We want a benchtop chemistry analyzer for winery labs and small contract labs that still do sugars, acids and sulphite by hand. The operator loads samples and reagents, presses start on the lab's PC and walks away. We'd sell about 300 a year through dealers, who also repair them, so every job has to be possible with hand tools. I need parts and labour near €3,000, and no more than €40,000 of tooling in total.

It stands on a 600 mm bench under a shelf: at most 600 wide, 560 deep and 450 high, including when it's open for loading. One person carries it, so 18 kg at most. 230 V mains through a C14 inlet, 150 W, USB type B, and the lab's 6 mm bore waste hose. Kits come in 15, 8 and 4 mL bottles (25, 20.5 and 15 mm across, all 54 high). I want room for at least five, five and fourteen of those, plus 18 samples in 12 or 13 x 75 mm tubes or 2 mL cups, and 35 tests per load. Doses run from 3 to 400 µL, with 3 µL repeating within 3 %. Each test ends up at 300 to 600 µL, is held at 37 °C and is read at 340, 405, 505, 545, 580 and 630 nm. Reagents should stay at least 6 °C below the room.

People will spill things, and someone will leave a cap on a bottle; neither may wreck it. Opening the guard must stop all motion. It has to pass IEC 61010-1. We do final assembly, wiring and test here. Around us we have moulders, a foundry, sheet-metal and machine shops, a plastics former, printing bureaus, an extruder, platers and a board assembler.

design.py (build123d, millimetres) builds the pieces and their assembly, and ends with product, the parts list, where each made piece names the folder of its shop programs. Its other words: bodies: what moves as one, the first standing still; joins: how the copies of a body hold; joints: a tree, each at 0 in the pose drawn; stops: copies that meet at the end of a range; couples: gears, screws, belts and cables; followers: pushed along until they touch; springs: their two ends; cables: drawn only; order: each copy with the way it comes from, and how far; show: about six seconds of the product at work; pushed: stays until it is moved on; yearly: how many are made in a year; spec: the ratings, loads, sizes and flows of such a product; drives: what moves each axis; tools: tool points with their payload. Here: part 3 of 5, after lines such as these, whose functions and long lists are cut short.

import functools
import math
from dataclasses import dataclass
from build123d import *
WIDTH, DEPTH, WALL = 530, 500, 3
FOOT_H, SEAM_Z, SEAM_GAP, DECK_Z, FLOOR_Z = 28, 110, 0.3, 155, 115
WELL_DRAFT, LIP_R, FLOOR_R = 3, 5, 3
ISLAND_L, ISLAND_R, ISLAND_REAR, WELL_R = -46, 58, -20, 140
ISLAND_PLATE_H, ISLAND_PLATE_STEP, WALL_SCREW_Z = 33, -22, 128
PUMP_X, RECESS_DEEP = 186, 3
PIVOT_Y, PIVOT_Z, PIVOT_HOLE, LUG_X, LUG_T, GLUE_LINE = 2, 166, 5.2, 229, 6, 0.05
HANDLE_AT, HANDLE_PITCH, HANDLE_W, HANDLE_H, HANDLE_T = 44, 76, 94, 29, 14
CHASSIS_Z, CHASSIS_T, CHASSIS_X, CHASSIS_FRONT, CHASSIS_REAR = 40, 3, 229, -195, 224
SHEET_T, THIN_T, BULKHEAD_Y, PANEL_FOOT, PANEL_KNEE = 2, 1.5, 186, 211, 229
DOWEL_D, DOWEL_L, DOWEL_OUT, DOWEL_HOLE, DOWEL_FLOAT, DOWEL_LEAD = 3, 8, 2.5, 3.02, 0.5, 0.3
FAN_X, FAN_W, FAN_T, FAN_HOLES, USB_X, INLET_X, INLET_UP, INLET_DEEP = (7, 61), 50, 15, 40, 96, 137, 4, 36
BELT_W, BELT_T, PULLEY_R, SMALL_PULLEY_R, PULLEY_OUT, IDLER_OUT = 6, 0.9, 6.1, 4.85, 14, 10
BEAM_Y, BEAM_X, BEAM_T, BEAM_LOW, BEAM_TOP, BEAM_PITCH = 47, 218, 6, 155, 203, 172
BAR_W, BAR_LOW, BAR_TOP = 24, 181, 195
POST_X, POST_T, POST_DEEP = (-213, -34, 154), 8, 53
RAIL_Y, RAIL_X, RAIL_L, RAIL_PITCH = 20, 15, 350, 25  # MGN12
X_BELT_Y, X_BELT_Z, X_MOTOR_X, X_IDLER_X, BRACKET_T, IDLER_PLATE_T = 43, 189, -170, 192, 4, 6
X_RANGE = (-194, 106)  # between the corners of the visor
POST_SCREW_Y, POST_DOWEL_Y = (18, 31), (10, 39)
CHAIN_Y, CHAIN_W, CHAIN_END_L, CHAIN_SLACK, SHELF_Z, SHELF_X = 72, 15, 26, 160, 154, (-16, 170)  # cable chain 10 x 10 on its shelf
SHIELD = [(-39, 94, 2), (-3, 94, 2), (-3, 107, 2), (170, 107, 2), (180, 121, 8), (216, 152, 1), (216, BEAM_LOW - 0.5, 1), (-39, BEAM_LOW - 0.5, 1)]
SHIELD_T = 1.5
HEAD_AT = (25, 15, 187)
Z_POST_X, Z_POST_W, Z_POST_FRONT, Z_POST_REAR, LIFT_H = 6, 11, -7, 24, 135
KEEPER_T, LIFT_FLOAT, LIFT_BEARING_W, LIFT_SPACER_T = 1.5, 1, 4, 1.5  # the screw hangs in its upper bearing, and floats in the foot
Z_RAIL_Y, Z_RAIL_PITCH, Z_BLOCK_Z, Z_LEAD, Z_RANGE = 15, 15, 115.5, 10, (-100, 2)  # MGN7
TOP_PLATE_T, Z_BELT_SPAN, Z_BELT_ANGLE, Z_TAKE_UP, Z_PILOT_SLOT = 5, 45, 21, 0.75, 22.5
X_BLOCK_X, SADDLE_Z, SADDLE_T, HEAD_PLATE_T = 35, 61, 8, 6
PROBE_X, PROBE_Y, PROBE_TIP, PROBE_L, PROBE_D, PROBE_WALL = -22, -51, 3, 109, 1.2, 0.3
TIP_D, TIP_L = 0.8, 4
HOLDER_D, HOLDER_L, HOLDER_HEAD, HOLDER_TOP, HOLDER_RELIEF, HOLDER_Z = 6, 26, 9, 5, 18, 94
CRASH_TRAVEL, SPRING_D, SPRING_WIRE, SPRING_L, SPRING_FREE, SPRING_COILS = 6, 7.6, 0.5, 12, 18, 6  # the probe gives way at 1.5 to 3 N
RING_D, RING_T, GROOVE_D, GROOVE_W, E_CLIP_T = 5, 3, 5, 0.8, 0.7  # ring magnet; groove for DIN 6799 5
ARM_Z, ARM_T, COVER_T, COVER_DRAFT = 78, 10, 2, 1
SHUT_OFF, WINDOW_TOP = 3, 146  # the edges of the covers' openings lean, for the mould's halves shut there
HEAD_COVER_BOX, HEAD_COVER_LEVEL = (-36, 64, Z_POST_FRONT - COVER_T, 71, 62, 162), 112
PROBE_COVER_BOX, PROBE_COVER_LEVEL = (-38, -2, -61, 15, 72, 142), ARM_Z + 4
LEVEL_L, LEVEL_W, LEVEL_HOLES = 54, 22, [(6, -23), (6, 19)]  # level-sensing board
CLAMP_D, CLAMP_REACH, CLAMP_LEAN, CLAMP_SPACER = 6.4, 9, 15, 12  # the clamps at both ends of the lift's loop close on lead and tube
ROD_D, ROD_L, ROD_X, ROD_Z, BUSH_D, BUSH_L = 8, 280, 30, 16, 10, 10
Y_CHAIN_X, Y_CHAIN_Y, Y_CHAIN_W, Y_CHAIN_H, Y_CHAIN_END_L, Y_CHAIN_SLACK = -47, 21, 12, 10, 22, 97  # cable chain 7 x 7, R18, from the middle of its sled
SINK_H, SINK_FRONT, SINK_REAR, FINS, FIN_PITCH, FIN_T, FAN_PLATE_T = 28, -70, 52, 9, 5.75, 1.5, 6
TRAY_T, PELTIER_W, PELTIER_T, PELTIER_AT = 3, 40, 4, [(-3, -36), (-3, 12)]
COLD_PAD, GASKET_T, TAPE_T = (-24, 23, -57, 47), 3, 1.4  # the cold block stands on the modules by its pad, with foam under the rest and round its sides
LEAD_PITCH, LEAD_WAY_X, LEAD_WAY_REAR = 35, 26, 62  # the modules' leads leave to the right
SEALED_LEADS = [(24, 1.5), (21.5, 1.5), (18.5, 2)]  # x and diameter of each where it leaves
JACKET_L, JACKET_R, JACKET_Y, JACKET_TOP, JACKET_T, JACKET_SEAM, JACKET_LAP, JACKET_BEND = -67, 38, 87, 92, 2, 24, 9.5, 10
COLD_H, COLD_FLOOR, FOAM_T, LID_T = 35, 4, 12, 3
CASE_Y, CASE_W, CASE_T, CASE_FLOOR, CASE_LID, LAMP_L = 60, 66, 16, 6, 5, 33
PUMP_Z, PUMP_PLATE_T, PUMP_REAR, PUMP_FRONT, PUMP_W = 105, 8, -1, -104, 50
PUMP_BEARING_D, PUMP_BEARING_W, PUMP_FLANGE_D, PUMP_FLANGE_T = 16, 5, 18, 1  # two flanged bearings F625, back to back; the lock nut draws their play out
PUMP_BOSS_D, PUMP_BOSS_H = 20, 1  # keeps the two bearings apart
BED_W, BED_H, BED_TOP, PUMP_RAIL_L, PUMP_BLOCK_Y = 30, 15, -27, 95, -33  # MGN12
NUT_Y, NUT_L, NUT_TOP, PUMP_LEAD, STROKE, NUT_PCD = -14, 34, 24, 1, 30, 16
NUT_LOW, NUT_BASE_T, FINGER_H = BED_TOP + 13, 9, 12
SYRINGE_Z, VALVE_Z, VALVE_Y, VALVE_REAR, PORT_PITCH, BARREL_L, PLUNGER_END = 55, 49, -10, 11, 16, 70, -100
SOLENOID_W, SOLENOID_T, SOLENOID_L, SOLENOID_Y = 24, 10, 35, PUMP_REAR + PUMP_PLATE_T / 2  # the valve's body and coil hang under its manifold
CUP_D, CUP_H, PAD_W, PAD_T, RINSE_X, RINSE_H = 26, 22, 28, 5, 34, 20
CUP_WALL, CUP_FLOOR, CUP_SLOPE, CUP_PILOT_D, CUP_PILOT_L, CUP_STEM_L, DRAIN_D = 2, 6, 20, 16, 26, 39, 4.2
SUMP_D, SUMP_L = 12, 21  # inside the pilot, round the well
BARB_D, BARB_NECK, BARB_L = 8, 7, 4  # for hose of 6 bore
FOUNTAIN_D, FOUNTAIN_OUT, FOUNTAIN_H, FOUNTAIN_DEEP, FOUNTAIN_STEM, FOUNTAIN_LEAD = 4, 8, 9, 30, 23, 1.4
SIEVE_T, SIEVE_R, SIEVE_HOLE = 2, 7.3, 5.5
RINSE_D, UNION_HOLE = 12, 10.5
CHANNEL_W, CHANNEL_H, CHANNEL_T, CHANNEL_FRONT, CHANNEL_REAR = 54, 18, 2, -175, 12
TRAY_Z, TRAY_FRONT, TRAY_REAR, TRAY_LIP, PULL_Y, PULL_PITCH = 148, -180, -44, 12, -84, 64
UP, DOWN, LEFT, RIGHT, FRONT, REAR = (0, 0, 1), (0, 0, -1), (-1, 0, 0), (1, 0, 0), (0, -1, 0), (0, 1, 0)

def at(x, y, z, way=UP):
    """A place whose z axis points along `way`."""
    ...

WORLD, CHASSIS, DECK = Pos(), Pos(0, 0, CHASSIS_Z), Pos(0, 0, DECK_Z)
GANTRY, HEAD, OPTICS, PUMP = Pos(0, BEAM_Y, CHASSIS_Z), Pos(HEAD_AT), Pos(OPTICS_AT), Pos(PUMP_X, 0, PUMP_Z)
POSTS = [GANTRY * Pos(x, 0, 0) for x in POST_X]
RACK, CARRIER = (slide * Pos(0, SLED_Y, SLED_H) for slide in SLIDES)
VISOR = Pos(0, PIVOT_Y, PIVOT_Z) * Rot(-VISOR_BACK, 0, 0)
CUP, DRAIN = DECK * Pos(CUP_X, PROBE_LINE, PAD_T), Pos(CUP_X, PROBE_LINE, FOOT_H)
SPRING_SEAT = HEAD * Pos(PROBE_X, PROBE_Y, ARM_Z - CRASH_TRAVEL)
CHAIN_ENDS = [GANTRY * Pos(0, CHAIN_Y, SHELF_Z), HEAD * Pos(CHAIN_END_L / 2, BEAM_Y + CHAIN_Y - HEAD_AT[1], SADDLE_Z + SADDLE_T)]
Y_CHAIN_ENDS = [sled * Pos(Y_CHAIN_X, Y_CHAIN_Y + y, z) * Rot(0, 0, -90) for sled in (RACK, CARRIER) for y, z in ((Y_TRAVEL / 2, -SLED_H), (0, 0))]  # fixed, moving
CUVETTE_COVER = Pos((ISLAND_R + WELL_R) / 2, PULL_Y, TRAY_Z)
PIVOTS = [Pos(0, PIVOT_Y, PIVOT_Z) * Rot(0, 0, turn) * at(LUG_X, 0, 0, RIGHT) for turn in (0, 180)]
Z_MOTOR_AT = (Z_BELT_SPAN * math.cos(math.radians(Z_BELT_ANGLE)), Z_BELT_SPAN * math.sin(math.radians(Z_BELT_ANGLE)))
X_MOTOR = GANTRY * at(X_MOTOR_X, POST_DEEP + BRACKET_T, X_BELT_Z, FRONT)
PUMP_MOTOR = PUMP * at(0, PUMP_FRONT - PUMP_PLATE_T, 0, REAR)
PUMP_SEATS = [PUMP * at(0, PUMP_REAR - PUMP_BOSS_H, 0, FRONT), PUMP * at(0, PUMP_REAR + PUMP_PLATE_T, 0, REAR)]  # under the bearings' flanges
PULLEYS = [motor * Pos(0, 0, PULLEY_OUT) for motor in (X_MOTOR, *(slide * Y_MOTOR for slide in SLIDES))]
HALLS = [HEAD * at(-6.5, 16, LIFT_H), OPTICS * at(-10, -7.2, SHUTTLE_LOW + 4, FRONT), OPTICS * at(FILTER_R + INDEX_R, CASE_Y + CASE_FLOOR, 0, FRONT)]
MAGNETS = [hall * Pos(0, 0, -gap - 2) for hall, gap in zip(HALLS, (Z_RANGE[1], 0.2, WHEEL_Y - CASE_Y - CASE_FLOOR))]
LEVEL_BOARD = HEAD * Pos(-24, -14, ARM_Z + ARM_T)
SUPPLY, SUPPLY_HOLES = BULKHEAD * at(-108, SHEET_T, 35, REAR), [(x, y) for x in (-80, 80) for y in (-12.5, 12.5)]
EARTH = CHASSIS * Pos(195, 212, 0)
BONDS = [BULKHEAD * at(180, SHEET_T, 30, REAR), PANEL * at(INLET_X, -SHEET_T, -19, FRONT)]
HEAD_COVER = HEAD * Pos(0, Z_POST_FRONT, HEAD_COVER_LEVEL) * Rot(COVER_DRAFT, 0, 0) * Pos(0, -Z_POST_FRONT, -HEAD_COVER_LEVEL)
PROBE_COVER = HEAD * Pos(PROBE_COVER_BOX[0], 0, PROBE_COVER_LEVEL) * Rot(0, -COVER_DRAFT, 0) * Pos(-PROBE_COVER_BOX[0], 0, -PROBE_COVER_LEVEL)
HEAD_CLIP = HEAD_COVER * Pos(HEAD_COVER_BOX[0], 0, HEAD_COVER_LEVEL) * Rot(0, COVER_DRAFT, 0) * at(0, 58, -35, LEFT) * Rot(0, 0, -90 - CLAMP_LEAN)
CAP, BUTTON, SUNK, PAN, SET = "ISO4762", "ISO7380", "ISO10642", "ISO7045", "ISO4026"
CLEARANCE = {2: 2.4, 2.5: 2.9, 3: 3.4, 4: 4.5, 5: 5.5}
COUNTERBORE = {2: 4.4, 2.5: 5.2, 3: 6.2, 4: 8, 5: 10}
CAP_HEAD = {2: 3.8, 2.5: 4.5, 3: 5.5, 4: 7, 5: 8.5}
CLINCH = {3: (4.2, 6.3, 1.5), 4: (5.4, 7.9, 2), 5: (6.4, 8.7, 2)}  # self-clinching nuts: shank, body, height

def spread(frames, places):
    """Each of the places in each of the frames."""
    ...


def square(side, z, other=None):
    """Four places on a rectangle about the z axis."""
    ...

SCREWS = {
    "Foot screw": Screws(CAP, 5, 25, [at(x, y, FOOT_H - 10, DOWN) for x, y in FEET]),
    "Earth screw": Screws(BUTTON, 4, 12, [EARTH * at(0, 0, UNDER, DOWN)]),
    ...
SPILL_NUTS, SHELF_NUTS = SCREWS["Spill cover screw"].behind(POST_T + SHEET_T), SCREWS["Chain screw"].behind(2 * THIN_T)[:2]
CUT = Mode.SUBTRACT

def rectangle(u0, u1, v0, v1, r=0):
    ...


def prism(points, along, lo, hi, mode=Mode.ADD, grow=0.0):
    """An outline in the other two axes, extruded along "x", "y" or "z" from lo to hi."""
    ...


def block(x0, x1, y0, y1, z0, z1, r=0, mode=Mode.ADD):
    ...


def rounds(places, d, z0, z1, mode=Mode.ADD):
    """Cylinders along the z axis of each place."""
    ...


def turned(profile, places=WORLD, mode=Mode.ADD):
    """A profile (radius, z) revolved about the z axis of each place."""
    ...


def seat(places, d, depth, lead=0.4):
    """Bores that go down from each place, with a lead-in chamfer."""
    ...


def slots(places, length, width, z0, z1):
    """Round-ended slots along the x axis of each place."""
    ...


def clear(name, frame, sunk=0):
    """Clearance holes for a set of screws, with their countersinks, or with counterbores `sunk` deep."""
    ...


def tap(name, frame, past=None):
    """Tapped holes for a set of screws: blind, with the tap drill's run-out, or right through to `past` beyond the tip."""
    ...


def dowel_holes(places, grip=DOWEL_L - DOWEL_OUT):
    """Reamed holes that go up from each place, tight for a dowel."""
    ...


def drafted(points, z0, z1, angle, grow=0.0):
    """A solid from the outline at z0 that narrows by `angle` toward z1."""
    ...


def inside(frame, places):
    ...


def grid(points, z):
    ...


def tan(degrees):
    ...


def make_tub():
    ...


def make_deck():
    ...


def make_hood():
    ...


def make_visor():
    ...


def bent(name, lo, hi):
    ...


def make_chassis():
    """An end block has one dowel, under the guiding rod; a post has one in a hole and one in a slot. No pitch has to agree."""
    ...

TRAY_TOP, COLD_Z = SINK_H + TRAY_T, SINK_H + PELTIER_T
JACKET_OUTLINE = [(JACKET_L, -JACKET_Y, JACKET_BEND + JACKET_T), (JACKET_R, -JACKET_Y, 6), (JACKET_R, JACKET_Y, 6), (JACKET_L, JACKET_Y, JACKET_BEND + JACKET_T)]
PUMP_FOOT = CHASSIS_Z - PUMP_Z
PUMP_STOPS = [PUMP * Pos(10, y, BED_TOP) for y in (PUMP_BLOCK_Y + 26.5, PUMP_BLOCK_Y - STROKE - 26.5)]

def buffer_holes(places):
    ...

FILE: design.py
def make_pump_front():
    with BuildPart() as plate:
        prism([(-PUMP_W / 2, PUMP_FOOT), (PUMP_W / 2, PUMP_FOOT), (PUMP_W / 2, 21, 3), (-PUMP_W / 2, 21, 3)], "y", PUMP_FRONT - PUMP_PLATE_T, PUMP_FRONT)
        seat(at(0, PUMP_FRONT - PUMP_PLATE_T, 0, FRONT), 22.1, PUMP_PLATE_T)  # NEMA 17 pilot
        clear("Pump motor screw", PUMP)
        clear("Pump bed screw", PUMP)
        tap("Pump plate screw", PUMP)
    return plate.part


def make_pump_rear():
    """Carries the lead screw's two bearings in one bore. Its forked head rises through a window in the deck and carries the valve, so that barrel and drive share one frame; its arm holds the well's wall."""
    gap, floor = SOLENOID_W / 2 + 1.5, VALVE_Z - SOLENOID_L - 2
    head = [(PUMP_W / 2, 28, 2), (21, 36, 5), (21, VALVE_Z), (gap, VALVE_Z), (gap, floor, 4.5), (-gap, floor, 4.5), (-gap, VALVE_Z)]
    arm = [(WELL_R + WALL + GLUE_LINE - PUMP_X - (DECK_Z - z) * tan(WELL_DRAFT), z - PUMP_Z, 1) for z in (WALL_SCREW_Z + 5, WALL_SCREW_Z - 5)]
    with BuildPart() as plate:
        prism([(-PUMP_W / 2, PUMP_FOOT), (PUMP_W / 2, PUMP_FOOT), *head, (-21, VALVE_Z), (-21, arm[0][1], 5), *arm, (-PUMP_W / 2, arm[1][1], 5),
               (-PUMP_W / 2, 4, 5), (-33, -4, 2), (-33, -16, 2), (-PUMP_W / 2, -24, 5)], "y", PUMP_REAR, PUMP_REAR + PUMP_PLATE_T)
        rounds(at(0, PUMP_REAR, 0, FRONT), PUMP_BOSS_D, 0, PUMP_BOSS_H)
        seat(inside(PUMP, PUMP_SEATS), PUMP_BEARING_D - 0.01, (PUMP_PLATE_T + PUMP_BOSS_H) / 2)  # bearings F625
        clear("Pump bed screw", PUMP)
        tap("Pump plate screw", PUMP)
        tap("Valve screw", PUMP)
        tap("Wall screw", PUMP)
        tap("Switch screw", PUMP, past=6)
    return plate.part


def make_pump_bed():
    """Carries the rail between the two plates. Its screws are tightened with the nut run to their end, which sets the rail along the lead screw."""
    with BuildPart() as bed:
        block(-BED_W / 2, BED_W / 2, PUMP_FRONT, PUMP_REAR, BED_TOP - BED_H, BED_TOP)
        tap("Pump rail screw", PUMP)
        tap("Pump bed screw", PUMP)
        buffer_holes(inside(PUMP, PUMP_STOPS))
    return bed.part


def make_nut_block():
    """Stands on a preloaded ball block, which takes the plunger's moment without play."""
    with BuildPart() as nut:
        block(-PUMP_W / 2, BED_W / 2, NUT_Y - NUT_L, NUT_Y, NUT_LOW, NUT_LOW + NUT_BASE_T, 1)
        block(-7, 7, NUT_Y - NUT_L, NUT_Y, NUT_LOW, NUT_TOP)
        seat(at(0, NUT_Y, 0, REAR), 10.3, NUT_L)
        clear("Nut block screw", PUMP)
        for name in "Lead nut screw", "Finger screw", "Flag screw":
            tap(name, PUMP)
    return nut.part


def make_plunger_finger():
    """Reaches up through the deck's slot to the plunger, which finds its own place in the wide hole before the screw is tightened."""
    with BuildPart() as finger:
        prism([(PLUNGER_END - 8, NUT_TOP, 3), (NUT_Y, NUT_TOP), (NUT_Y, NUT_TOP + FINGER_H, 1), (PLUNGER_END, NUT_TOP + FINGER_H, 5), (PLUNGER_END, SYRINGE_Z + 5, 1), (PLUNGER_END - 8, SYRINGE_Z + 5, 1)], "x", -3, 3)
        clear("Finger screw", PUMP)
        rounds(at(0, PLUNGER_END, SYRINGE_Z, FRONT), 4.1, 0, 8, CUT)
    return finger.part


# ---------------------------------------------------------------- gantry
def post(frame, front, rear):
    """What the three posts share: the outline with its front edge, the threads in foot and top, and the dowels in the foot."""
    prism([(BEAM_T, 0), (rear, 0), (rear, BAR_LOW, 2), (BEAM_T, BAR_LOW), *front], "x", -POST_T / 2, POST_T / 2)
    tap("Post screw", frame)
    dowel_holes([Pos(0, y, 0) for y in POST_DOWEL_Y])
    tap("Bar screw", frame)


def shield_pad(low):
    return [(BEAM_T, BEAM_LOW - 3, 3.5), (0, BEAM_LOW - 3), (0, low), (BEAM_T, low, 3.5)]


def make_left_post():
    with BuildPart() as piece:
        post(POSTS[0], [], POST_DEEP)
        prism(rectangle(18, POST_DEEP - 12, 26, 145, 8), "x", -POST_T, POST_T, CUT)
        tap("X bracket screw", POSTS[0])
    return piece.part


def make_middle_post():
    """Tapers upward behind the shield."""
    rear, ear = POST_DEEP - 10, SHELF_Z - 17
    with BuildPart() as piece:
        post(POSTS[1], shield_pad(96), POST_DEEP)
        prism([(rear, -1), (POST_DEEP + 1, -1), (POST_DEEP + 1, ear), (rear - 4, ear), (rear - 4, BEAM_LOW - 3, 3.5), (14, BEAM_LOW - 3, 7), (rear, 81)], "x", -POST_T, POST_T, CUT)
        tap("Shield screw", POSTS[1])
        tap("Shelf screw", POSTS[1])
        clear("Spill cover screw", POSTS[1])
    return piece.part


def make_right_post():
    """Also the backbone of the photometer."""
    with BuildPart() as piece:
        post(POSTS[2], shield_pad(110), POST_DEEP)
        prism(rectangle(21, POST_DEEP - 15, 26, 145, 8), "x", -POST_T, POST_T, CUT)
        for name in "Shield screw", "Reader screw", "Wheel case screw", "X bracket screw", "Shelf screw":
            tap(name, POSTS[2])
    return piece.part


X_STOPS = [GANTRY * Pos(HEAD_AT[0] + X_BLOCK_X + end + side * 26.5, BEAM_T + 4, BAR_TOP) for end, side in zip(X_RANGE, (-1, 1))]


def make_rail_bar():
    with BuildPart() as bar:
        block(-BEAM_X, BEAM_X, BEAM_T, BEAM_T + BAR_W, BAR_LOW, BAR_TOP)
        clear("Bar screw", GANTRY, sunk=6)
        tap("X rail screw", GANTRY)
        tap("Beam screw", GANTRY)
        tap("Switch screw", GANTRY)
        buffer_holes(inside(GANTRY, X_STOPS))
    return bar.part


def make_beam():
    with BuildPart() as beam:
        block(-BEAM_X, BEAM_X, 0, BEAM_T, BEAM_LOW, BEAM_TOP)
        clear("Beam screw", GANTRY)
    return beam.part


def make_shield():
    with BuildPart() as shield:
        prism(SHIELD, "y", -SHIELD_T, 0)
        clear("Shield screw", GANTRY)
    return shield.part


def make_x_motor_plate():
    with BuildPart() as plate:
        prism([(-BEAM_X - 1, 156, 2), (X_MOTOR_X + 30, 156, 2), (X_MOTOR_X + 30, X_BELT_Z + 21, 2), (-BEAM_X - 1, X_BELT_Z + 21, 2)], "y", POST_DEEP, POST_DEEP + BRACKET_T)
        rounds(inside(GANTRY, [X_MOTOR]), 22.3, 0, BRACKET_T, CUT)  # NEMA 17 pilot
        clear("X motor screw", GANTRY)
        clear("X bracket screw", GANTRY)
    return plate.part


def make_x_idler_plate():
    """Its slots set the belt's tension."""
    with BuildPart() as plate:
        prism([(POST_X[2] - 10, 156, 2), (X_IDLER_X + 14, 156, 2), (X_IDLER_X + 14, X_BELT_Z + 9, 2), (POST_X[2] + 20, X_BELT_Z + 9, 2), (POST_X[2] - 10, 182, 2)], "y", POST_DEEP, POST_DEEP + IDLER_PLATE_T)
        slots(SCREWS["X bracket screw"].within(GANTRY)[2:], 10, CLEARANCE[4], -IDLER_PLATE_T, 0)
        tap("Idler screw", GANTRY, past=1)
    return plate.part


def make_spill_cover():
    """Reaches to the reader, and keeps room light from its mouth."""
    with BuildPart() as cover:
        bent("spill_cover", ISLAND_REAR + 6 - BEAM_Y, -3)
        prism(rectangle(-8, 38, 68, 88, 2), "x", POST_T / 2, POST_T / 2 + SHEET_T)
        rounds(inside(POSTS[1], SPILL_NUTS), CLINCH[3][0], -SHEET_T, 0, CUT)
    return cover.part


def make_chain_shelf():
    """The cable chain's lower run lies on it"""
    with BuildPart() as shelf:
        bent("chain_shelf", *SHELF_X)
        prism(rectangle(POST_X[1] - 7, SHELF_X[0] + 5, SHELF_Z - 16, SHELF_Z - 5, 2), "y", POST_DEEP, POST_DEEP + THIN_T)
        clear("Shelf screw", GANTRY)
        rounds(inside(GANTRY, SHELF_NUTS), CLINCH[3][0], -THIN_T, 0, CUT)
    return shelf.part


# ---------------------------------------------------------------- head
HEAD_RAIL_Y, HEAD_BELT_Y = (BEAM_Y + y - HEAD_AT[1] for y in (RAIL_Y, X_BELT_Y))
HEAD_BELT_Z = CHASSIS_Z + X_BELT_Z + PULLEY_R - HEAD_AT[2]
Z_NUT_Z = Z_BLOCK_Z + 8


def make_saddle():
    """Rides on the X block, with a heel for the belt, a tail for the cable chain and a vane for the home switch"""
    front, heel = Z_POST_REAR + HEAD_PLATE_T, (X_BLOCK_X - 10, X_BLOCK_X + 10, HEAD_BELT_Y - 9, HEAD_BELT_Y + 9)
    with BuildPart() as saddle:
        prism([(0, front), (58, front), (58, heel[2], 2), (heel[1], heel[2], 4), (heel[1], heel[3], 2), (heel[0], heel[3], 2), (heel[0], heel[2], 4), (0, heel[2], 2)], "z", SADDLE_Z, SADDLE_Z + SADDLE_T)
        tail = BEAM_Y + CHAIN_Y - HEAD_AT[1] + CHAIN_W / 2
        prism([(0, front), (heel[1], front), (heel[1], heel[3] + 2, 2), (CHAIN_END_L, tail - CHAIN_W, 8), (CHAIN_END_L, tail, 2), (0, tail, 2)], "z", SADDLE_Z + SADDLE_T - 4, SADDLE_Z + SADDLE_T)
        block(*heel, HEAD_BELT_Z + BELT_T, SADDLE_Z, 2)
        block(0, 8, HEAD_RAIL_Y + 9, HEAD_RAIL_Y + 11, SADDLE_Z - 9, SADDLE_Z)
        clear("Saddle screw", HEAD, sunk=4)
        clear("X clamp screw", HEAD)
        tap("Head plate screw", HEAD)
        tap("Chain screw", HEAD, past=1)
    return saddle.part


def make_x_belt_clamp():
    with BuildPart() as clamp:
        block(-10, 10, -9, 9, -4, 0, 2)
        rounds(grid([(0, -5.5), (0, 5.5)], 0), 3, -4, 0, CUT)
    return clamp.part


def make_head_plate():
    with BuildPart() as plate:
        prism(rectangle(-5, 60, 21, 84, 2), "y", Z_POST_REAR, Z_POST_REAR + HEAD_PLATE_T)
        clear("Head plate screw", HEAD)
        clear("Z post screw", HEAD)
        tap("Lock screw", HEAD, past=1)
    return plate.part


def make_z_post():
    with BuildPart() as piece:
        block(Z_POST_X, Z_POST_X + Z_POST_W, Z_POST_FRONT, Z_POST_REAR, 0, LIFT_H - KEEPER_T)
        for name in "Z rail screw", "Z post screw", "Z foot screw", "Top plate screw", "Head cover screw":
            tap(name, HEAD)
    return piece.part


def make_z_foot():
    """Steadies the lift screw's lower end, without thrust, and is the lift's lower stop."""
    with BuildPart() as foot:
        block(-5, Z_POST_X + Z_POST_W, Z_POST_FRONT, Z_POST_REAR, -4, 0, 1)
        rounds(WORLD, 4.05, -4, 0, CUT)
        clear("Z foot screw", HEAD)
    return foot.part


def make_bearing_keeper():
    """Clamped between post and top plate, it shuts the lift bearing's outer ring into its seat"""
    x0, x1, r = Z_POST_X + 0.3, Z_POST_X + Z_POST_W, 5.6
    with BuildPart() as keeper:
        prism([(-r, -r, 4), (x1, -r, 1), (x1, Z_POST_REAR, 1), (x0, Z_POST_REAR, 1), (x0, r, 1), (-r, r, 4)], "z", LIFT_H - KEEPER_T, LIFT_H)
        rounds(Pos(0, 0, LIFT_H), 7.5, -KEEPER_T, 0, CUT)
        clear("Top plate screw", HEAD)
    return keeper.part


def make_top_plate():
    """The motor slides in its slots to set the belt's tension, and its screws are tightened once the belt is on"""
    (x, y), along = Z_MOTOR_AT, Rot(0, 0, Z_BELT_ANGLE)
    with BuildPart() as plate:
        prism([(-6.5, -6.5, 4), (x + 8, -6.5, 4), (x + 17.5, y - 17.5, 3), (x + 17.5, y + 17.5, 3), (x - 17.5, y + 17.5, 3), (x - 27, Z_POST_REAR, 4), (-11.5, Z_POST_REAR, 3), (-11.5, 8, 3), (-6.5, 3, 4)], "z", LIFT_H, LIFT_H + TOP_PLATE_T)
        seat(at(0, 0, LIFT_H, DOWN), 8.99, LIFT_BEARING_W)  # bearing 684
        rounds(Pos(0, 0, LIFT_H), 7.5, 0, TOP_PLATE_T, CUT)
        slots(Pos(x, y, LIFT_H) * along, Z_PILOT_SLOT + 2 * Z_TAKE_UP, Z_PILOT_SLOT, 0, TOP_PLATE_T)  # NEMA 14 pilot
        rounds(inside(HEAD, HALLS[:1]), 5.05, 0, TOP_PLATE_T, CUT)
        clear("Top plate screw", HEAD)
        slots([p * along for p in SCREWS["Z motor screw"].within(HEAD)], CLEARANCE[3] + 2 * Z_TAKE_UP, CLEARANCE[3], -TOP_PLATE_T, 0)
    return plate.part


def make_slider():
    """Joins the Z block, the lift nut and the probe arm"""
    top = LIFT_H - Z_RANGE[1]
    with BuildPart() as slider:
        prism(rectangle(-6, 23.5, ARM_Z, top, 1), "x", -11, -6)
        prism([(-6, Z_BLOCK_Z - 14), (23.5, Z_BLOCK_Z - 14), (23.5, top, 1), (-6, top, 1)], "x", -6, -2)
        block(-2, 5.4, -6, 6, Z_NUT_Z - 12, Z_NUT_Z)
        block(-6, 0, -6, 6.1, Z_NUT_Z, top, mode=CUT)
        block(-6, 0, -6, 6.1, ARM_Z, Z_NUT_Z - 12, mode=CUT)
        seat(Pos(0, 0, Z_NUT_Z), 8.05, 12)
        rounds(inside(HEAD, MAGNETS[:1]), 3.05, 0, 2, CUT)
        clear("Slider screw", HEAD, sunk=3)
        clear("Arm screw", HEAD)
        tap("Lift clip screw", HEAD, past=3)
    return slider.part


def make_probe_arm():
    top = ARM_Z + ARM_T
    with BuildPart() as arm:
        prism([(-36, 15, 2), (-36, -40, 4), (PROBE_X - 6, PROBE_Y - 6, 3), (PROBE_X + 6, PROBE_Y - 6, 3), (-11, -40, 4), (-11, 15, 2)], "z", ARM_Z, top - 2)
        block(-22, -11, -6, 15, top - 2, top, 2)
        rounds(inside(HEAD, [LEVEL_BOARD * Pos(*LEVEL_HOLES[0], 0)]), 6, -2, 0)
        block(-31, -16, -31, -10, ARM_Z, top, 4, CUT)
        rounds(Pos(PROBE_X, PROBE_Y, 0), HOLDER_D + 5, top - 2, HOLDER_Z)
        seat(Pos(PROBE_X, PROBE_Y, HOLDER_Z), HOLDER_D + 0.06, HOLDER_Z - ARM_Z, 0.3)
        rounds(inside(HEAD, [SPRING_SEAT]), SPRING_D + 0.6, 0, SPRING_L, CUT)
        for name in "Arm screw", "Probe cover screw", "Level board screw":
            tap(name, HEAD)
    return arm.part

GROOVE_Z = ARM_Z - CRASH_TRAVEL - HOLDER_Z - E_CLIP_T


def make_probe_holder():
    """Insulates the probe, which is also the level sensor's electrode. A spring holds its head down on the arm; in a crash it rises, with its magnet."""
    bore, r, relief, head = (PROBE_D + 0.05) / 2, HOLDER_D / 2, HOLDER_TOP - HOLDER_RELIEF, HOLDER_TOP - RING_T
    with BuildPart() as holder:
        turned([(bore, -HOLDER_L), (r - 0.8, -HOLDER_L), (r, 1 - HOLDER_L), (r, 0), (HOLDER_HEAD / 2, 0), (HOLDER_HEAD / 2, head), (RING_D / 2, head), (RING_D / 2, HOLDER_TOP),
                (1.05, HOLDER_TOP), (1.05, relief), (bore, relief)])
        turned(rectangle(GROOVE_D / 2, r + 1, GROOVE_Z, GROOVE_Z + GROOVE_W), mode=CUT)
    return holder.part


def make_probe_spring():
    return ring(SPRING_D - 2 * SPRING_WIRE, SPRING_D, 0, SPRING_L)


def make_probe():
    with BuildPart() as probe:
        turned([(PROBE_D / 2 - PROBE_WALL, 0), (TIP_D / 2, 0), (PROBE_D / 2, TIP_L), (PROBE_D / 2, PROBE_L), (PROBE_D / 2 - PROBE_WALL, PROBE_L)])
    return probe.part


def cover_body(x0, x1, front, rear, low, top, radii, inset, level):
    """A cover as a solid, `inset` under its outer face: the sizes hold at the height `level`; radii are those of front, rear and sides."""
    low, top = low - inset, top - inset
    lean = lambda u, side, z: (u - side * (inset + (z - level) * tan(COVER_DRAFT)), z)
    with BuildPart() as body:
        prism([lean(front, -1, low), lean(rear, 1, low), (*lean(rear, 1, top), radii[1] and radii[1] - inset), (*lean(front, -1, top), radii[0] - inset)], "x", x0 - 5, x1 + 5)
        prism([lean(x0, -1, low), lean(x1, 1, low), lean(x1, 1, top + 5), lean(x0, -1, top + 5)], "y", front - 5, rear + 5, Mode.INTERSECT)
        sides = [e for f in body.faces() if abs(f.normal_at().X) > 0.9 for e in f.edges()]
        fillet([e for e in sides if e.center().Z > low + 1 and (radii[1] or e.center().Y < rear - 5)], radii[2] - inset)
    return body.part


def opening(x0, x1, y0, y1, z0, z1):
    """A block that takes an opening out of a moulded cover: it has these sides at z0, and widens toward z1."""
    return drafted(rectangle(x0, x1, y0, y1), z0, z1, -SHUT_OFF)


def head_cover_body(inset):
    return cover_body(*HEAD_COVER_BOX, (12, 30, 10), inset, HEAD_COVER_LEVEL)


def head_cover_openings():
    """The window for the probe arm, with the clipped corners of its skirt, and the gap for the saddle."""
    rear, knee = 22, 69
    with BuildPart() as openings:
        prism([(-50, 50), (38, 50), (rear + (WINDOW_TOP - knee) * tan(SHUT_OFF), knee, 6), (rear, WINDOW_TOP, 2), (-50, WINDOW_TOP)], "x", -80, -12)
        add(opening(-20, 1.5, -50, 0, WINDOW_TOP, 50))
        prism([(0, 57), (13, 57), (0, 70)], "y", -50, 0)
        add(opening(-2, 60, 58, 110, SADDLE_Z + SADDLE_T + 5, 50))
    return openings.part


def make_head_cover_shell():
    with BuildPart() as cover:
        add(head_cover_body(0))
        add(head_cover_body(COVER_T), mode=CUT)
        add(head_cover_openings(), mode=CUT)
    return cover.part


def make_head_cover():
    with BuildPart() as cover:
        add(make_head_cover_shell())
        rounds(at(-14, 66, 84, REAR), 10, 0, 8, CUT)
        clear("Head cover screw", HEAD_COVER)
        clear("Clip screw", HEAD_COVER)
    return cover.part


def probe_cover_body(inset):
    x0, x1, front, rear, low, top = PROBE_COVER_BOX
    return cover_body(x0, x1, front, rear + 2 * inset, low, top, (28, 0, 7), inset, PROBE_COVER_LEVEL)


def probe_cover_openings():
    """The gap for the slider and the lift screw."""
    return opening(-13, 40, -9.3, 60, PROBE_COVER_BOX[5] + 1, 50)


def probe_cover_notches():
    """The open rear, and the notch for lead and tube."""
    rear, low, top = PROBE_COVER_BOX[3:]
    return opening(-80, 40, rear, 60, low, top + 20) + opening(-80, -28.5, 7, 60, 128, top + 20)


def make_probe_cover_shell():
    with BuildPart() as cover:
        add(probe_cover_body(0))
        add(probe_cover_body(COVER_T), mode=CUT)
        add([probe_cover_openings(), probe_cover_notches()], mode=CUT)
    return cover.part


def make_probe_cover():
    with BuildPart() as cover:
        add(make_probe_cover_shell())
        rounds(Pos(PROBE_X + 3, PROBE_Y + 6, 125), 4.2, 0, 20, CUT)
        clear("Probe cover screw", PROBE_COVER)
    return cover.part


# ---------------------------------------------------------------- fittings on the deck
def make_wash_cup():
    """Its floor is a funnel. The hollow pilot sets it on the probe's line and takes the well's stem; the drain hose goes over the barb."""
    r, sump, bore, barb = CUP_D / 2 - CUP_WALL, SUMP_D / 2, DRAIN_D / 2, BARB_L - CUP_STEM_L
    with BuildPart() as cup:
        turned([(bore, -CUP_STEM_L), (BARB_D / 2 - 1, -CUP_STEM_L), (BARB_D / 2, barb - 1), (BARB_D / 2, barb), (BARB_NECK / 2, barb), (BARB_NECK / 2, -CUP_PILOT_L), (CUP_PILOT_D / 2, -CUP_PILOT_L),
                (CUP_PILOT_D / 2, 0), (CUP_D / 2, 0), (CUP_D / 2, CUP_H), (r, CUP_H), (r, CUP_FLOOR), (sump, CUP_FLOOR - (r - sump) * tan(CUP_SLOPE)),
                (sump, -SUMP_L), (bore, -SUMP_L - (sump - bore) * tan(CUP_SLOPE))])
    return cup.part


def make_wash_well():
    """Hangs in the cup by its sieve, and lifts out. What the probe spurts at its floor rises round 28 of the needle, and falls 7 from the rim and through the sieve"""
    with BuildPart() as well:
        rounds(WORLD, CUP_D - 2 * CUP_WALL - 0.2, 0, SIEVE_T)
        with PolarLocations(SIEVE_R, 6):
            Hole(SIEVE_HOLE / 2)
        rounds(WORLD, FOUNTAIN_OUT, -FOUNTAIN_STEM, FOUNTAIN_H)
        seat(Pos(0, 0, FOUNTAIN_H), FOUNTAIN_D, FOUNTAIN_DEEP, FOUNTAIN_LEAD)
    return well.part


def make_cup_pad():
    with BuildPart() as pad:
        block(-PAD_W / 2, PAD_W / 2, -PAD_W / 2, PAD_W / 2, 0, PAD_T, 2)
        rounds(WORLD, CUP_PILOT_D + 0.2, 0, PAD_T, CUT)
        tap("Cup screw", CUP * Pos(0, 0, -PAD_T), past=2)
    return pad.part


def make_rinse_block():
    """Holds a cup of cleaning solution on the probe's line."""
    with BuildPart() as rinse:
        block(-11, 11, -11, 11, 0, RINSE_H, 3)
        seat(Pos(0, 0, RINSE_H), RINSE_D, RINSE_H - 3, 0.8)
    return rinse.part


def make_syringe_cover():
    with BuildPart() as cover:
        bent("syringe_cover", CHANNEL_FRONT, CHANNEL_REAR)
    return cover.part


def make_cuvette_cover():
    with BuildPart() as cover:
        bent("cuvette_cover", TRAY_FRONT - PULL_Y, TRAY_REAR - PULL_Y)
        clear("Pull screw", CUVETTE_COVER)
    return cover.part


# ---------------------------------------------------------------- bought parts, to their catalogue sizes
@functools.cache
def make_screw(kind, d, length):
    r, tip = d / 2, 0.12 * d
    top, head = {CAP: (d, [(CAP_HEAD[d] / 2, 0), (CAP_HEAD[d] / 2, 0.9 * d), (CAP_HEAD[d] / 2 - 0.1 * d, d)]),
                 BUTTON: (0.55 * d, [(0.95 * d, 0), (0.95 * d, 0.08 * d), (0.8 * d, 0.33 * d), (0.4 * d, 0.55 * d)]),
                 PAN: (0.78 * d, [(d, 0), (d, 0.35 * d), (0.6 * d, 0.78 * d)]),
                 SUNK: (0, [(1.12 * d, 0)]), SET: (0, [])}[kind]
    with BuildPart() as screw:
        turned([(0, -length), (r - tip, -length), (r, tip - length), (r, -0.62 * d if kind == SUNK else 0), *head, (0, top)])
        with BuildSketch(Plane.XY.offset(top)):
            RegularPolygon({CAP: 0.4, SET: 0.25}.get(kind, 0.31) * d, 6, major_radius=False)
        extrude(amount=-0.45 * d, mode=CUT)
    return screw.part


def ring(bore, outside, z0, z1):
    with BuildPart() as piece:
        turned(rectangle(bore / 2, outside / 2, z0, z1))
    return piece.part


def disc(d, z0, z1):
    return ring(0, d, z0, z1)


def make_nut(d, nylon=False):
    r, high = {3: (2.75, 2.4), 4: (3.5, 3.2), 5: (4, 4.7), 10: (8, 5)}[d]
    with BuildPart() as nut:
        with BuildSketch():
            RegularPolygon(r, 6, major_radius=False)
        extrude(amount=high)
        turned([(d / 2, 0), (r - 0.05, 0), (r + 0.8, 0.65), (r + 0.8, high - 0.65), (r - 0.05, high), (d / 2, high)], mode=Mode.INTERSECT)
        if nylon:
            turned([(d / 2, high), (r - 0.25, high), (r - 0.8, high + 1.5), (d / 2, high + 1.5)])
    return nut.part


def make_clinch_nut(d):
    shank, body, high = CLINCH[d]
    with BuildPart() as nut:
        turned([(d / 2, -0.9), (shank / 2, -0.9), (shank / 2, 0), (body / 2, 0), (body / 2, high), (d / 2, high)])
    return nut.part


NEMA = {17: (42, 34, 31, 3, 4.5), 14: (35, 28, 26, 3, 4), 11: (28, 32, 23, 2.5, 3.5)}  # side, length, hole square, thread, its depth


def make_stator(size):
    side, length, holes, d, deep = NEMA[size]
    with BuildPart() as motor:
        block(-side / 2, side / 2, -side / 2, side / 2, -length, 0)
        chamfer(motor.edges().filter_by(Axis.Z), side / 12)
        rounds(WORLD, 22, 0, 2)
        rounds(WORLD, 5.05, -length + 2, 2, CUT)
        rounds(square(holes, 0), d, -deep, 0, CUT)
    return motor.part


def make_shaft(size, length):
    with BuildPart() as shaft:
        rounds(WORLD, 5, 2.1 - NEMA[size][1], length)
        block(2, 3, -3, 3, 3, length, mode=CUT)
    return shaft.part


def belt_teeth(teeth, r, z0, z1):
    rounds([Rot(0, 0, 360 * k / teeth) * Pos(r - 0.2, 0, 0) for k in range(teeth)], 1.1, z0, z1, CUT)


def make_pulley():
    with BuildPart() as pulley:
        turned([(2.5, -10.5), (8, -10.5), (8, -3.5), (PULLEY_R, -3.5), (PULLEY_R, 3.5), (8, 3.5), (8, 5), (2.5, 5)])
        belt_teeth(20, PULLEY_R, -3.5, 3.5)
        tap("Pulley set screw", PULLEYS[0], past=1)
    return pulley.part


def make_small_pulley(bore, screw, frame):
    with BuildPart() as pulley:
        turned([(bore / 2, 0), (6.4, 0), (6.4, 5), (SMALL_PULLEY_R, 5), (SMALL_PULLEY_R, 11.6), (6.4, 11.6), (6.4, 12.5), (bore / 2, 12.5)])
        belt_teeth(16, SMALL_PULLEY_R, 5, 11.6)
        tap(screw, frame, past=1)
    return pulley.part


def make_idler():
    with BuildPart() as idler:
        turned([(4.05, -4.3), (9, -4.3), (9, -3.5), (PULLEY_R, -3.5), (PULLEY_R, 3.5), (9, 3.5), (9, 4.3), (4.05, 4.3)], Pos(0, 0, IDLER_OUT))
        belt_teeth(20, PULLEY_R, IDLER_OUT - 3.5, IDLER_OUT + 3.5)
    return idler.part


def make_idler_hub():
    with BuildPart() as hub:
        turned([(2.55, 0), (5, 0), (5, IDLER_OUT - 4.4), (4, IDLER_OUT - 4.4), (4, IDLER_OUT + 4.5), (2.55, IDLER_OUT + 4.5)])
    return hub.part


def make_belt(span, r):
    with BuildPart() as belt:
        for grow, mode in (BELT_T, Mode.ADD), (0, CUT):
            prism(rectangle(-r, span + r, -r, r, r), "z", -BELT_W / 2, BELT_W / 2, mode, grow)
    return belt.part


def make_rail(width, height, length, pitch, d, seat_z):
    holes = [Pos(pitch * (k - (n - 1) / 2), 0, 0) for n in [round(length / pitch)] for k in range(n)]
    with BuildPart() as rail:
        block(-length / 2, length / 2, -width / 2, width / 2, 0, height)
        rounds(holes, CLEARANCE[d], 0, height, CUT)
        rounds(holes, COUNTERBORE[d] - 0.2, seat_z, height, CUT)
    return rail.part


def make_rail_block(rail_w, rail_h, width, low, top, length, holes, d, deep):
    with BuildPart() as piece:
        block(-length / 2, length / 2, -width / 2, width / 2, low, top)
        block(-length, length, -rail_w / 2 - 0.03, rail_w / 2 + 0.03, 0, rail_h + 0.03, mode=CUT)
        rounds(holes, d, -deep, 0, CUT)
    return piece.part


def make_rod(length):
    with BuildPart() as rod:
        turned([(0, 0), (3.5, 0), (ROD_D / 2, 0.5), (ROD_D / 2, length - 0.5), (3.5, length), (0, length)])
    return rod.part


def make_dowel():
    r, tip = DOWEL_D / 2, DOWEL_D / 2 - 0.15
    with BuildPart() as dowel:
        turned([(0, 0), (tip, 0), (r, 0.5), (r, DOWEL_L - 0.5), (tip, DOWEL_L), (0, DOWEL_L)])
    return dowel.part


def make_lift_screw():
    with BuildPart() as screw:
        turned([(0, -3.5), (2, -3.5), (2, LIFT_FLOAT), (2.5, LIFT_FLOAT), (2.5, LIFT_H), (2, LIFT_H), (2, LIFT_H + 17), (0, LIFT_H + 17)])
    return screw.part


def make_lift_nut():
    with BuildPart() as nut:
        turned([(2.55, -12), (4, -12), (4, 0), (5, 0), (5, 2), (2.55, 2)])
    return nut.part


PUMP_SHOULDER = PUMP_REAR - PUMP_FRONT + PUMP_PLATE_T - PUMP_BOSS_H - PUMP_FLANGE_T
PUMP_JOURNAL_L, PUMP_THREAD_L = 10, 8  # the thread begins inside the rear bearing, so the nut does not run onto its end
PUMP_SCREW_END = PUMP_SHOULDER + PUMP_JOURNAL_L + PUMP_THREAD_L


def make_pump_screw():
    with BuildPart() as screw:
        turned([(0, 24.5), (2.5, 24.5), (2.5, 32), (4, 32), (4, PUMP_SHOULDER), (2.5, PUMP_SHOULDER), (2.5, PUMP_SCREW_END), (0, PUMP_SCREW_END)])
        block(2, 3, -3, 3, 24, 31, mode=CUT)
    return screw.part


def make_pump_bearing_outer():
    with BuildPart() as outer:
        turned(rectangle(4.3, PUMP_BEARING_D / 2, PUMP_FLANGE_T - PUMP_BEARING_W, 0))
        turned(rectangle(4.3, PUMP_FLANGE_D / 2, 0, PUMP_FLANGE_T))
    return outer.part


def make_pump_nut():
    with BuildPart() as nut:
        turned([(4.05, -24), (5.1, -24), (5.1, 0), (11, 0), (11, 3.5), (5.1, 3.5), (5.1, 5), (4.05, 5)])
        block(-5.25, 5.25, -12, 12, -25, 6, mode=Mode.INTERSECT)
        rounds(grid([(0, -NUT_PCD / 2), (0, NUT_PCD / 2)], 0), 3.5, 0, 3.5, CUT)
    return nut.part


def make_coupling():
    with BuildPart() as coupling:
        turned(rectangle(2.5, 8, 12, 32))
        tap("Coupling screw", PUMP_MOTOR, past=1)
    return coupling.part


VALVE = PUMP * Pos(0, 0, VALVE_Z)
SYRINGE = PUMP * at(0, VALVE_Y, SYRINGE_Z, FRONT)
PORTS = [PUMP * at(k * PORT_PITCH / 2, VALVE_REAR, SYRINGE_Z, REAR) for k in (-1, 1)]


def make_valve():
    """1/4-28 flat-bottom ports in the manifold: the syringe in front, bottle and probe behind. Each leads down to the rocker, in the body over the coil."""
    axis, x, y0, y1 = SYRINGE_Z - VALVE_Z, SOLENOID_W / 2, SOLENOID_Y - SOLENOID_T / 2, SOLENOID_Y + SOLENOID_T / 2
    with BuildPart() as valve:
        block(-22, 22, VALVE_Y, VALVE_REAR, 0, 12, 1.5)
        block(-x, x, y0, y1, -12, 0, 1)
        block(1 - x, x - 1, y0, y1, -SOLENOID_L, -12, 2)
        rounds(inside(VALVE, [SYRINGE, *PORTS]), 6.35, -6, 0, CUT)
        rounds(inside(VALVE, [SYRINGE]), 1, VALVE_Y - SOLENOID_Y - 1, 0, CUT)
        rounds(inside(VALVE, PORTS), 1, SOLENOID_Y - VALVE_REAR - 1, 0, CUT)
        rounds([Pos(k * PORT_PITCH / 2, SOLENOID_Y, 0) for k in (-1, 0, 1)], 1.2, -3, axis + 1, CUT)
        slots(Pos(0, SOLENOID_Y, 0), PORT_PITCH + 2, 2, -4, -3)
        clear("Valve screw", VALVE, sunk=6)
    return valve.part


def make_tube_fitting(tube):
    r = tube / 2 + 0.02
    with BuildPart() as fitting:
        turned([(0.5, -6), (3.175, -6), (3.175, 2), (4, 2), (4, 9), (r, 9), (r, -3), (0.5, -3)])
    return fitting.part


def make_barrel():
    with BuildPart() as barrel:
        turned([(0.5, -6), (3.175, -6), (3.175, 0), (5.5, 0), (5.5, 10), (4.5, 10), (4.5, BARREL_L - 7), (5.5, BARREL_L - 7), (5.5, BARREL_L), (2.3, BARREL_L), (2.3, 12), (0.5, 12)])
    return barrel.part


def make_plunger():
    end = VALVE_Y - PLUNGER_END
    with BuildPart() as plunger:
        turned([(0, 12.2), (2.28, 12.2), (2.28, 18), (1.6, 18), (1.6, end - 8), (4.5, end - 8), (4.5, end), (1.5, end), (1.5, end - 6), (0, end - 6)])
    return plunger.part


def make_home_switch():
    with BuildPart() as switch:
        prism([(-13, 0), (6.5, 0), (6.5, 11), (2, 11), (2, 3), (-2, 3), (-2, 11), (-6.5, 11), (-6.5, 2.5), (-13, 2.5)], "y", -3, 3)
        rounds(Pos(-10, 0, 0), 3.2, 0, 3, CUT)
    return switch.part


def make_buffer():
    with BuildPart() as buffer:
        turned([(0, -5), (1.5, -5), (1.5, 0), (3.5, 0), (3.5, 8, 1), (0, 8)])
    return buffer.part


def make_fan(side, thick, holes, d):
    with BuildPart() as fan:
        block(-side / 2, side / 2, -side / 2, side / 2, 0, thick, 2.5)
        rounds(WORLD, side - 2, 0, thick, CUT)
        rounds(WORLD, side / 2, 0.5, thick - 0.5)
        add([Rot(0, 0, 360 * k / 7) * Pos(side * 0.36, 0, 5) * Rot(35, 0, 0) * Solid.make_box(side * 0.27, 0.8, 7, Plane((-side * 0.135, -0.4, -3.5))) for k in range(7)])
        rounds(square(holes, 0), d, 0, thick, CUT)
    return fan.part


def make_supply():
    """With the cover on its terminals; the wires go in from the end."""
    with BuildPart() as supply:
        block(-97, 97, -27.5, 27.5, 0, 26, 1)
        block(83, 97, -22, 22, 12, 24.5, mode=CUT)
        rounds(grid(SUPPLY_HOLES, 0), 3, 0, 6, CUT)
    return supply.part


INLET_TABS = [(-16, -8), (-4, -8), (16, 8)]


def make_inlet():
    """With insulated flag receptacles on its tabs, from which the wires leave sideways."""
    with BuildPart() as inlet:
        block(-33.5, 33.5, -16, 16, 0, 2, 3)
        block(-23.8, 23.8, -13.8, 13.8, -22, 0, 2)
        for x, y in INLET_TABS:
            block(x - 4.5, x + 4.5, y - 2.5, y + 2.5, -INLET_DEEP, -22, 1)
        prism([(-20, -10, 2), (4, -10, 2), (4, 5), (-1, 10), (-15, 10), (-20, 5)], "z", -14, 2, CUT)
        for x, y in (-15, -2), (-8, 2), (-1, -2):
            block(x - 1, x + 1, y - 2, y + 2, -14, -2)
        block(9, 20, -9, 9, 2, 4, 1)
        rounds(grid([(-29, 0), (29, 0)], 0), CLEARANCE[3], 0, 2, CUT)
    return inlet.part


def make_usb_socket():
    with BuildPart() as socket:
        block(-7, 7, -17, 17, -8, 0, 3)
        block(-7, 7, -7, 7, -22, -8, 2)
        block(-4.2, 4.2, -3.9, 3.9, -9, 0, mode=CUT)
        rounds(grid([(0, -13), (0, 13)], 0), 3, -6, 0, CUT)
    return socket.part


def make_union():
    with BuildPart() as union:
        turned([(0.6, -15), (0.9, -15), (1.2, -12), (1, -9), (2.5, -9), (2.5, 0), (4.5, 0), (4.5, 4), (1, 4), (1.2, 7), (0.9, 10), (0.6, 10)])
    return union.part


def barb(start, places=WORLD):
    turned([(0, start), (BARB_NECK / 2, start), (BARB_NECK / 2, start + 10), (BARB_D / 2, start + 10), (BARB_D / 2 - 1, start + 15), (0, start + 15)], places)


def bulkhead_fitting():
    """A flange, a thread and a barb."""
    turned([(0, -3), (9, -3), (9, 0), (5, 0), (5, 13), (0, 13)])
    barb(13)


def make_drain_union():
    """An elbow through the tub's floor, with a barb at each end."""
    with BuildPart() as union:
        bulkhead_fitting()
        block(-6, 6, -6, 6, -18, -3, 2)
        barb(6, at(0, 0, -12, REAR))
        rounds(WORLD, DRAIN_D, -15, 28, CUT)
        rounds(at(0, 0, -12, REAR), DRAIN_D - 0.2, 0, 21, CUT)
    return union.part


def make_waste_port():
    """Its outer barb takes the laboratory's hose of 6 bore, down to the waste can under the bench."""
    with BuildPart() as port:
        bulkhead_fitting()
        barb(3, at(0, 0, 0, DOWN))
        rounds(WORLD, DRAIN_D, -18, 28, CUT)
    return port.part


def chain_end(length, width, height, way, tongue):
    """Screwed down by its tongue; the chain hangs between its cheeks."""
    block(-length / 2, length / 2, -width / 2, width / 2, 0, tongue, 1)
    prism(rectangle(4.5, length / 2, 0, height, 1), "y", -width / 2, width / 2)
    block(0, length, -way / 2, way / 2, max(tongue, (height - way) / 2), (height + way) / 2, mode=CUT)


def make_chain_end():
    with BuildPart() as end:
        chain_end(CHAIN_END_L, CHAIN_W, CHAIN_W, 10, THIN_T)
        clear("Chain screw", CHAIN_ENDS[0])
    return end.part


def make_slide_chain_end():
    with BuildPart() as end:
        chain_end(Y_CHAIN_END_L, Y_CHAIN_W, Y_CHAIN_H, 7, SHEET_T)
        clear("Slide chain screw", Y_CHAIN_ENDS[0])
    return end.part


def make_foam_tape():
    with BuildPart() as tape:
        for grow, mode in (TAPE_T, Mode.ADD), (0, CUT):
            prism(JACKET_OUTLINE, "z", TRAY_TOP + GASKET_T, COLD_Z + COLD_H, mode, grow - JACKET_T - 1.5)
        rounds(SCREWS["Jacket screw"].within(RACK), 7.5, -5, 0, CUT)
    return tape.part


def make_lead_seal():
    """Shuts the tray's way for the leads."""
    with BuildPart() as seal:
        block(PELTIER_AT[0][0] + PELTIER_W / 2 - 1.7, LEAD_WAY_X, COLD_PAD[3] + 1, SINK_REAR, SINK_H, TRAY_TOP)
        for x, d in SEALED_LEADS:
            rounds(at(x, SINK_REAR, SINK_H + TRAY_T / 2, FRONT), d, 0, 5, CUT)
    return seal.part


def make_e_clip():
    with BuildPart() as clip:
        turned(rectangle(GROOVE_D / 2, 5.5, 0, E_CLIP_T))
        prism([(0, 0), (6, -4.5), (6, 4.5)], "z", 0, E_CLIP_T, CUT)
    return clip.part


def make_rinse_cup():
    r = RINSE_D / 2 - 0.2
    with BuildPart() as cup:
        turned([(0, -16), (r, -16), (r, 0), (9, 0), (9, 3, 1), (r - 0.8, 3), (r - 0.8, -15), (0, -15)])
    return cup.part


def make_grommet():
    with BuildPart() as grommet:
        turned([(5, -1.5), (9, -1.5), (9, 0), (7, 0), (7, SHEET_T), (9, SHEET_T), (9, SHEET_T + 1.5), (5, SHEET_T + 1.5)])
    return grommet.part


def eye(d, u=0, v=0):
    """A place in the eye of a cable clip."""
    return Pos(0, u, d / 2 + 1.3 + v)


def make_cable_clip(d):
    with BuildPart() as clip:
        block(-4, 4, -4, 4, 0, 1, 1)
        rounds(eye(d) * at(0, 0, 0, RIGHT), d + 1.6, -1.5, 1.5)
        rounds(eye(d) * at(0, 0, 0, RIGHT), d, -2, 2, CUT)
    return clip.part


def make_p_clip():
    with BuildPart() as clip:
        add(make_cable_clip(CLAMP_D))
        block(-4, 4, -CLAMP_REACH - 4, 0, 0, 1, 1)
        clear("Clip screw", HEAD_CLIP)
    return clip.part


def make_foot():
    with BuildPart() as foot:
        turned([(5, 0), (10.5, 0, 3), (12.5, FOOT_H), (2.75, FOOT_H), (2.75, FOOT_H - 10), (5, FOOT_H - 10)])
    return foot.part


def make_handle():
    x, leg = HANDLE_W / 2, HANDLE_W - HANDLE_PITCH
    with BuildPart() as handle:
        prism([(-x, 0), (leg - x, 0), (leg - x, HANDLE_H - 7, 12), (x - leg, HANDLE_H - 7, 12), (x - leg, 0), (x, 0), (x - 3, HANDLE_H, 24), (3 - x, HANDLE_H, 24)], "y", -HANDLE_T / 2, HANDLE_T / 2)
        fillet([e for e in handle.edges() if e.bounding_box().size.Y < 0.01 and e.center().Z > 0.5], 2)
        rounds(grid([(-HANDLE_PITCH / 2, 0), (HANDLE_PITCH / 2, 0)], 0), 4, 0, 9, CUT)
    return handle.part


def make_wire_pull():
    y = PULL_PITCH / 2
    with BuildPart() as pull:
        with BuildLine(Plane.YZ):
            FilletPolyline((-y, 0), (-y, 24), (y, 24), (y, 0), radius=7)
        with BuildSketch():
            with Locations((0, -y)):
                Circle(2.25)
        sweep()
        rounds(grid([(0, -y), (0, y)], 0), 3, 0, 7, CUT)
    return pull.part


def prime_bottle_body(inset):
    half = 29.5 - inset
    with BuildPart() as body:
        block(-half, half, -half, half, inset, 118, 9 - inset)
        turned([(0, 0), (42, 0), (42, 84 - inset, 6), (17.5 - inset, 110 - inset, 4), (17.5 - inset, 118), (0, 118)], mode=Mode.INTERSECT)
        rounds(WORLD, 35 - 2 * inset, 118, 143 + inset)
    return body.part


def make_prime_bottle():
    with BuildPart() as bottle:
        add(prime_bottle_body(0))
        rounds(WORLD, 42, 115, 117)
        add(prime_bottle_body(1.2), mode=CUT)
    return bottle.part


def make_bottle_cap():
    with BuildPart() as cap:
        turned([(17.5, 118), (22, 118), (21.5, 146, 3), (2, 146), (2, 143), (17.5, 143)])
        rounds([Rot(0, 0, 10 * k) * Pos(22.2, 0, 0) for k in range(36)], 1.6, 118, 142, CUT)
    return cap.part


def make_reagent_bottle(d):
    r, neck = d / 2, d / 2 - 3
    with BuildPart() as bottle:
        turned([(0, 0), (r, 0, 1.5), (r, 28), (neck, 31), (neck, 54), (neck - 0.8, 54), (neck - 0.8, 30.5), (r - 0.8, 27.5), (r - 0.8, 1), (0, 1)])
    return bottle.part


def make_sample_cup():
    with BuildPart() as cup:
        turned([(0, 0), (6.3, 0), (6.3, 35), (7.5, 35), (7.5, 38), (5.5, 38), (5.5, 12), (2, 3), (0, 3)])
    return cup.part


def make_lamp():
    with BuildPart() as lamp:
        turned([(0, -30), (4.5, -30, 4), (4.5, -10), (6.5, -10), (6.5, 0), (0, 0)])
    return lamp.part


def make_slab(x, y, z):
    with BuildPart() as slab:
        block(-x / 2, x / 2, -y / 2, y / 2, 0, z)
    return slab.part


# ---------------------------------------------------------------- assembly
def screws(name):
    return SCREWS[name].copies()


def each(places, piece):
    return [place * piece for place in places]


X_RAIL, X_BLOCK = GANTRY * Pos(RAIL_X, RAIL_Y, BAR_TOP), GANTRY * Pos(HEAD_AT[0] + X_BLOCK_X, RAIL_Y, BAR_TOP)
Z_RAIL, Z_BLOCK = (HEAD * at(Z_POST_X, Z_RAIL_Y, z, LEFT) * Rot(0, 0, 90) for z in (LIFT_H / 2, Z_BLOCK_Z))
X_BLOCK_HOLES, Z_BLOCK_HOLES = square(20, 13), square(13, 8, 12)
TAGS = [*spread([EARTH, *BONDS], [Pos(0, 0, 0.5)]), EARTH * Pos(0, 0, 4.5)]
LUG_BACKS = spread(PIVOTS, [at(0, 0, -LUG_T, DOWN)])
LAMP_Y = CASE_Y + CASE_T + CASE_LID

if __name__ == "__main__":
    assembly = Compound(children=[
        CHASSIS * make_chassis(),  # Chassis-1
        WORLD * make_tub(),  # Tub-1
        WORLD * make_deck(),  # Deck-1
        WORLD * make_hood(),  # Hood-1
        VISOR * make_visor(),  # Visor-1
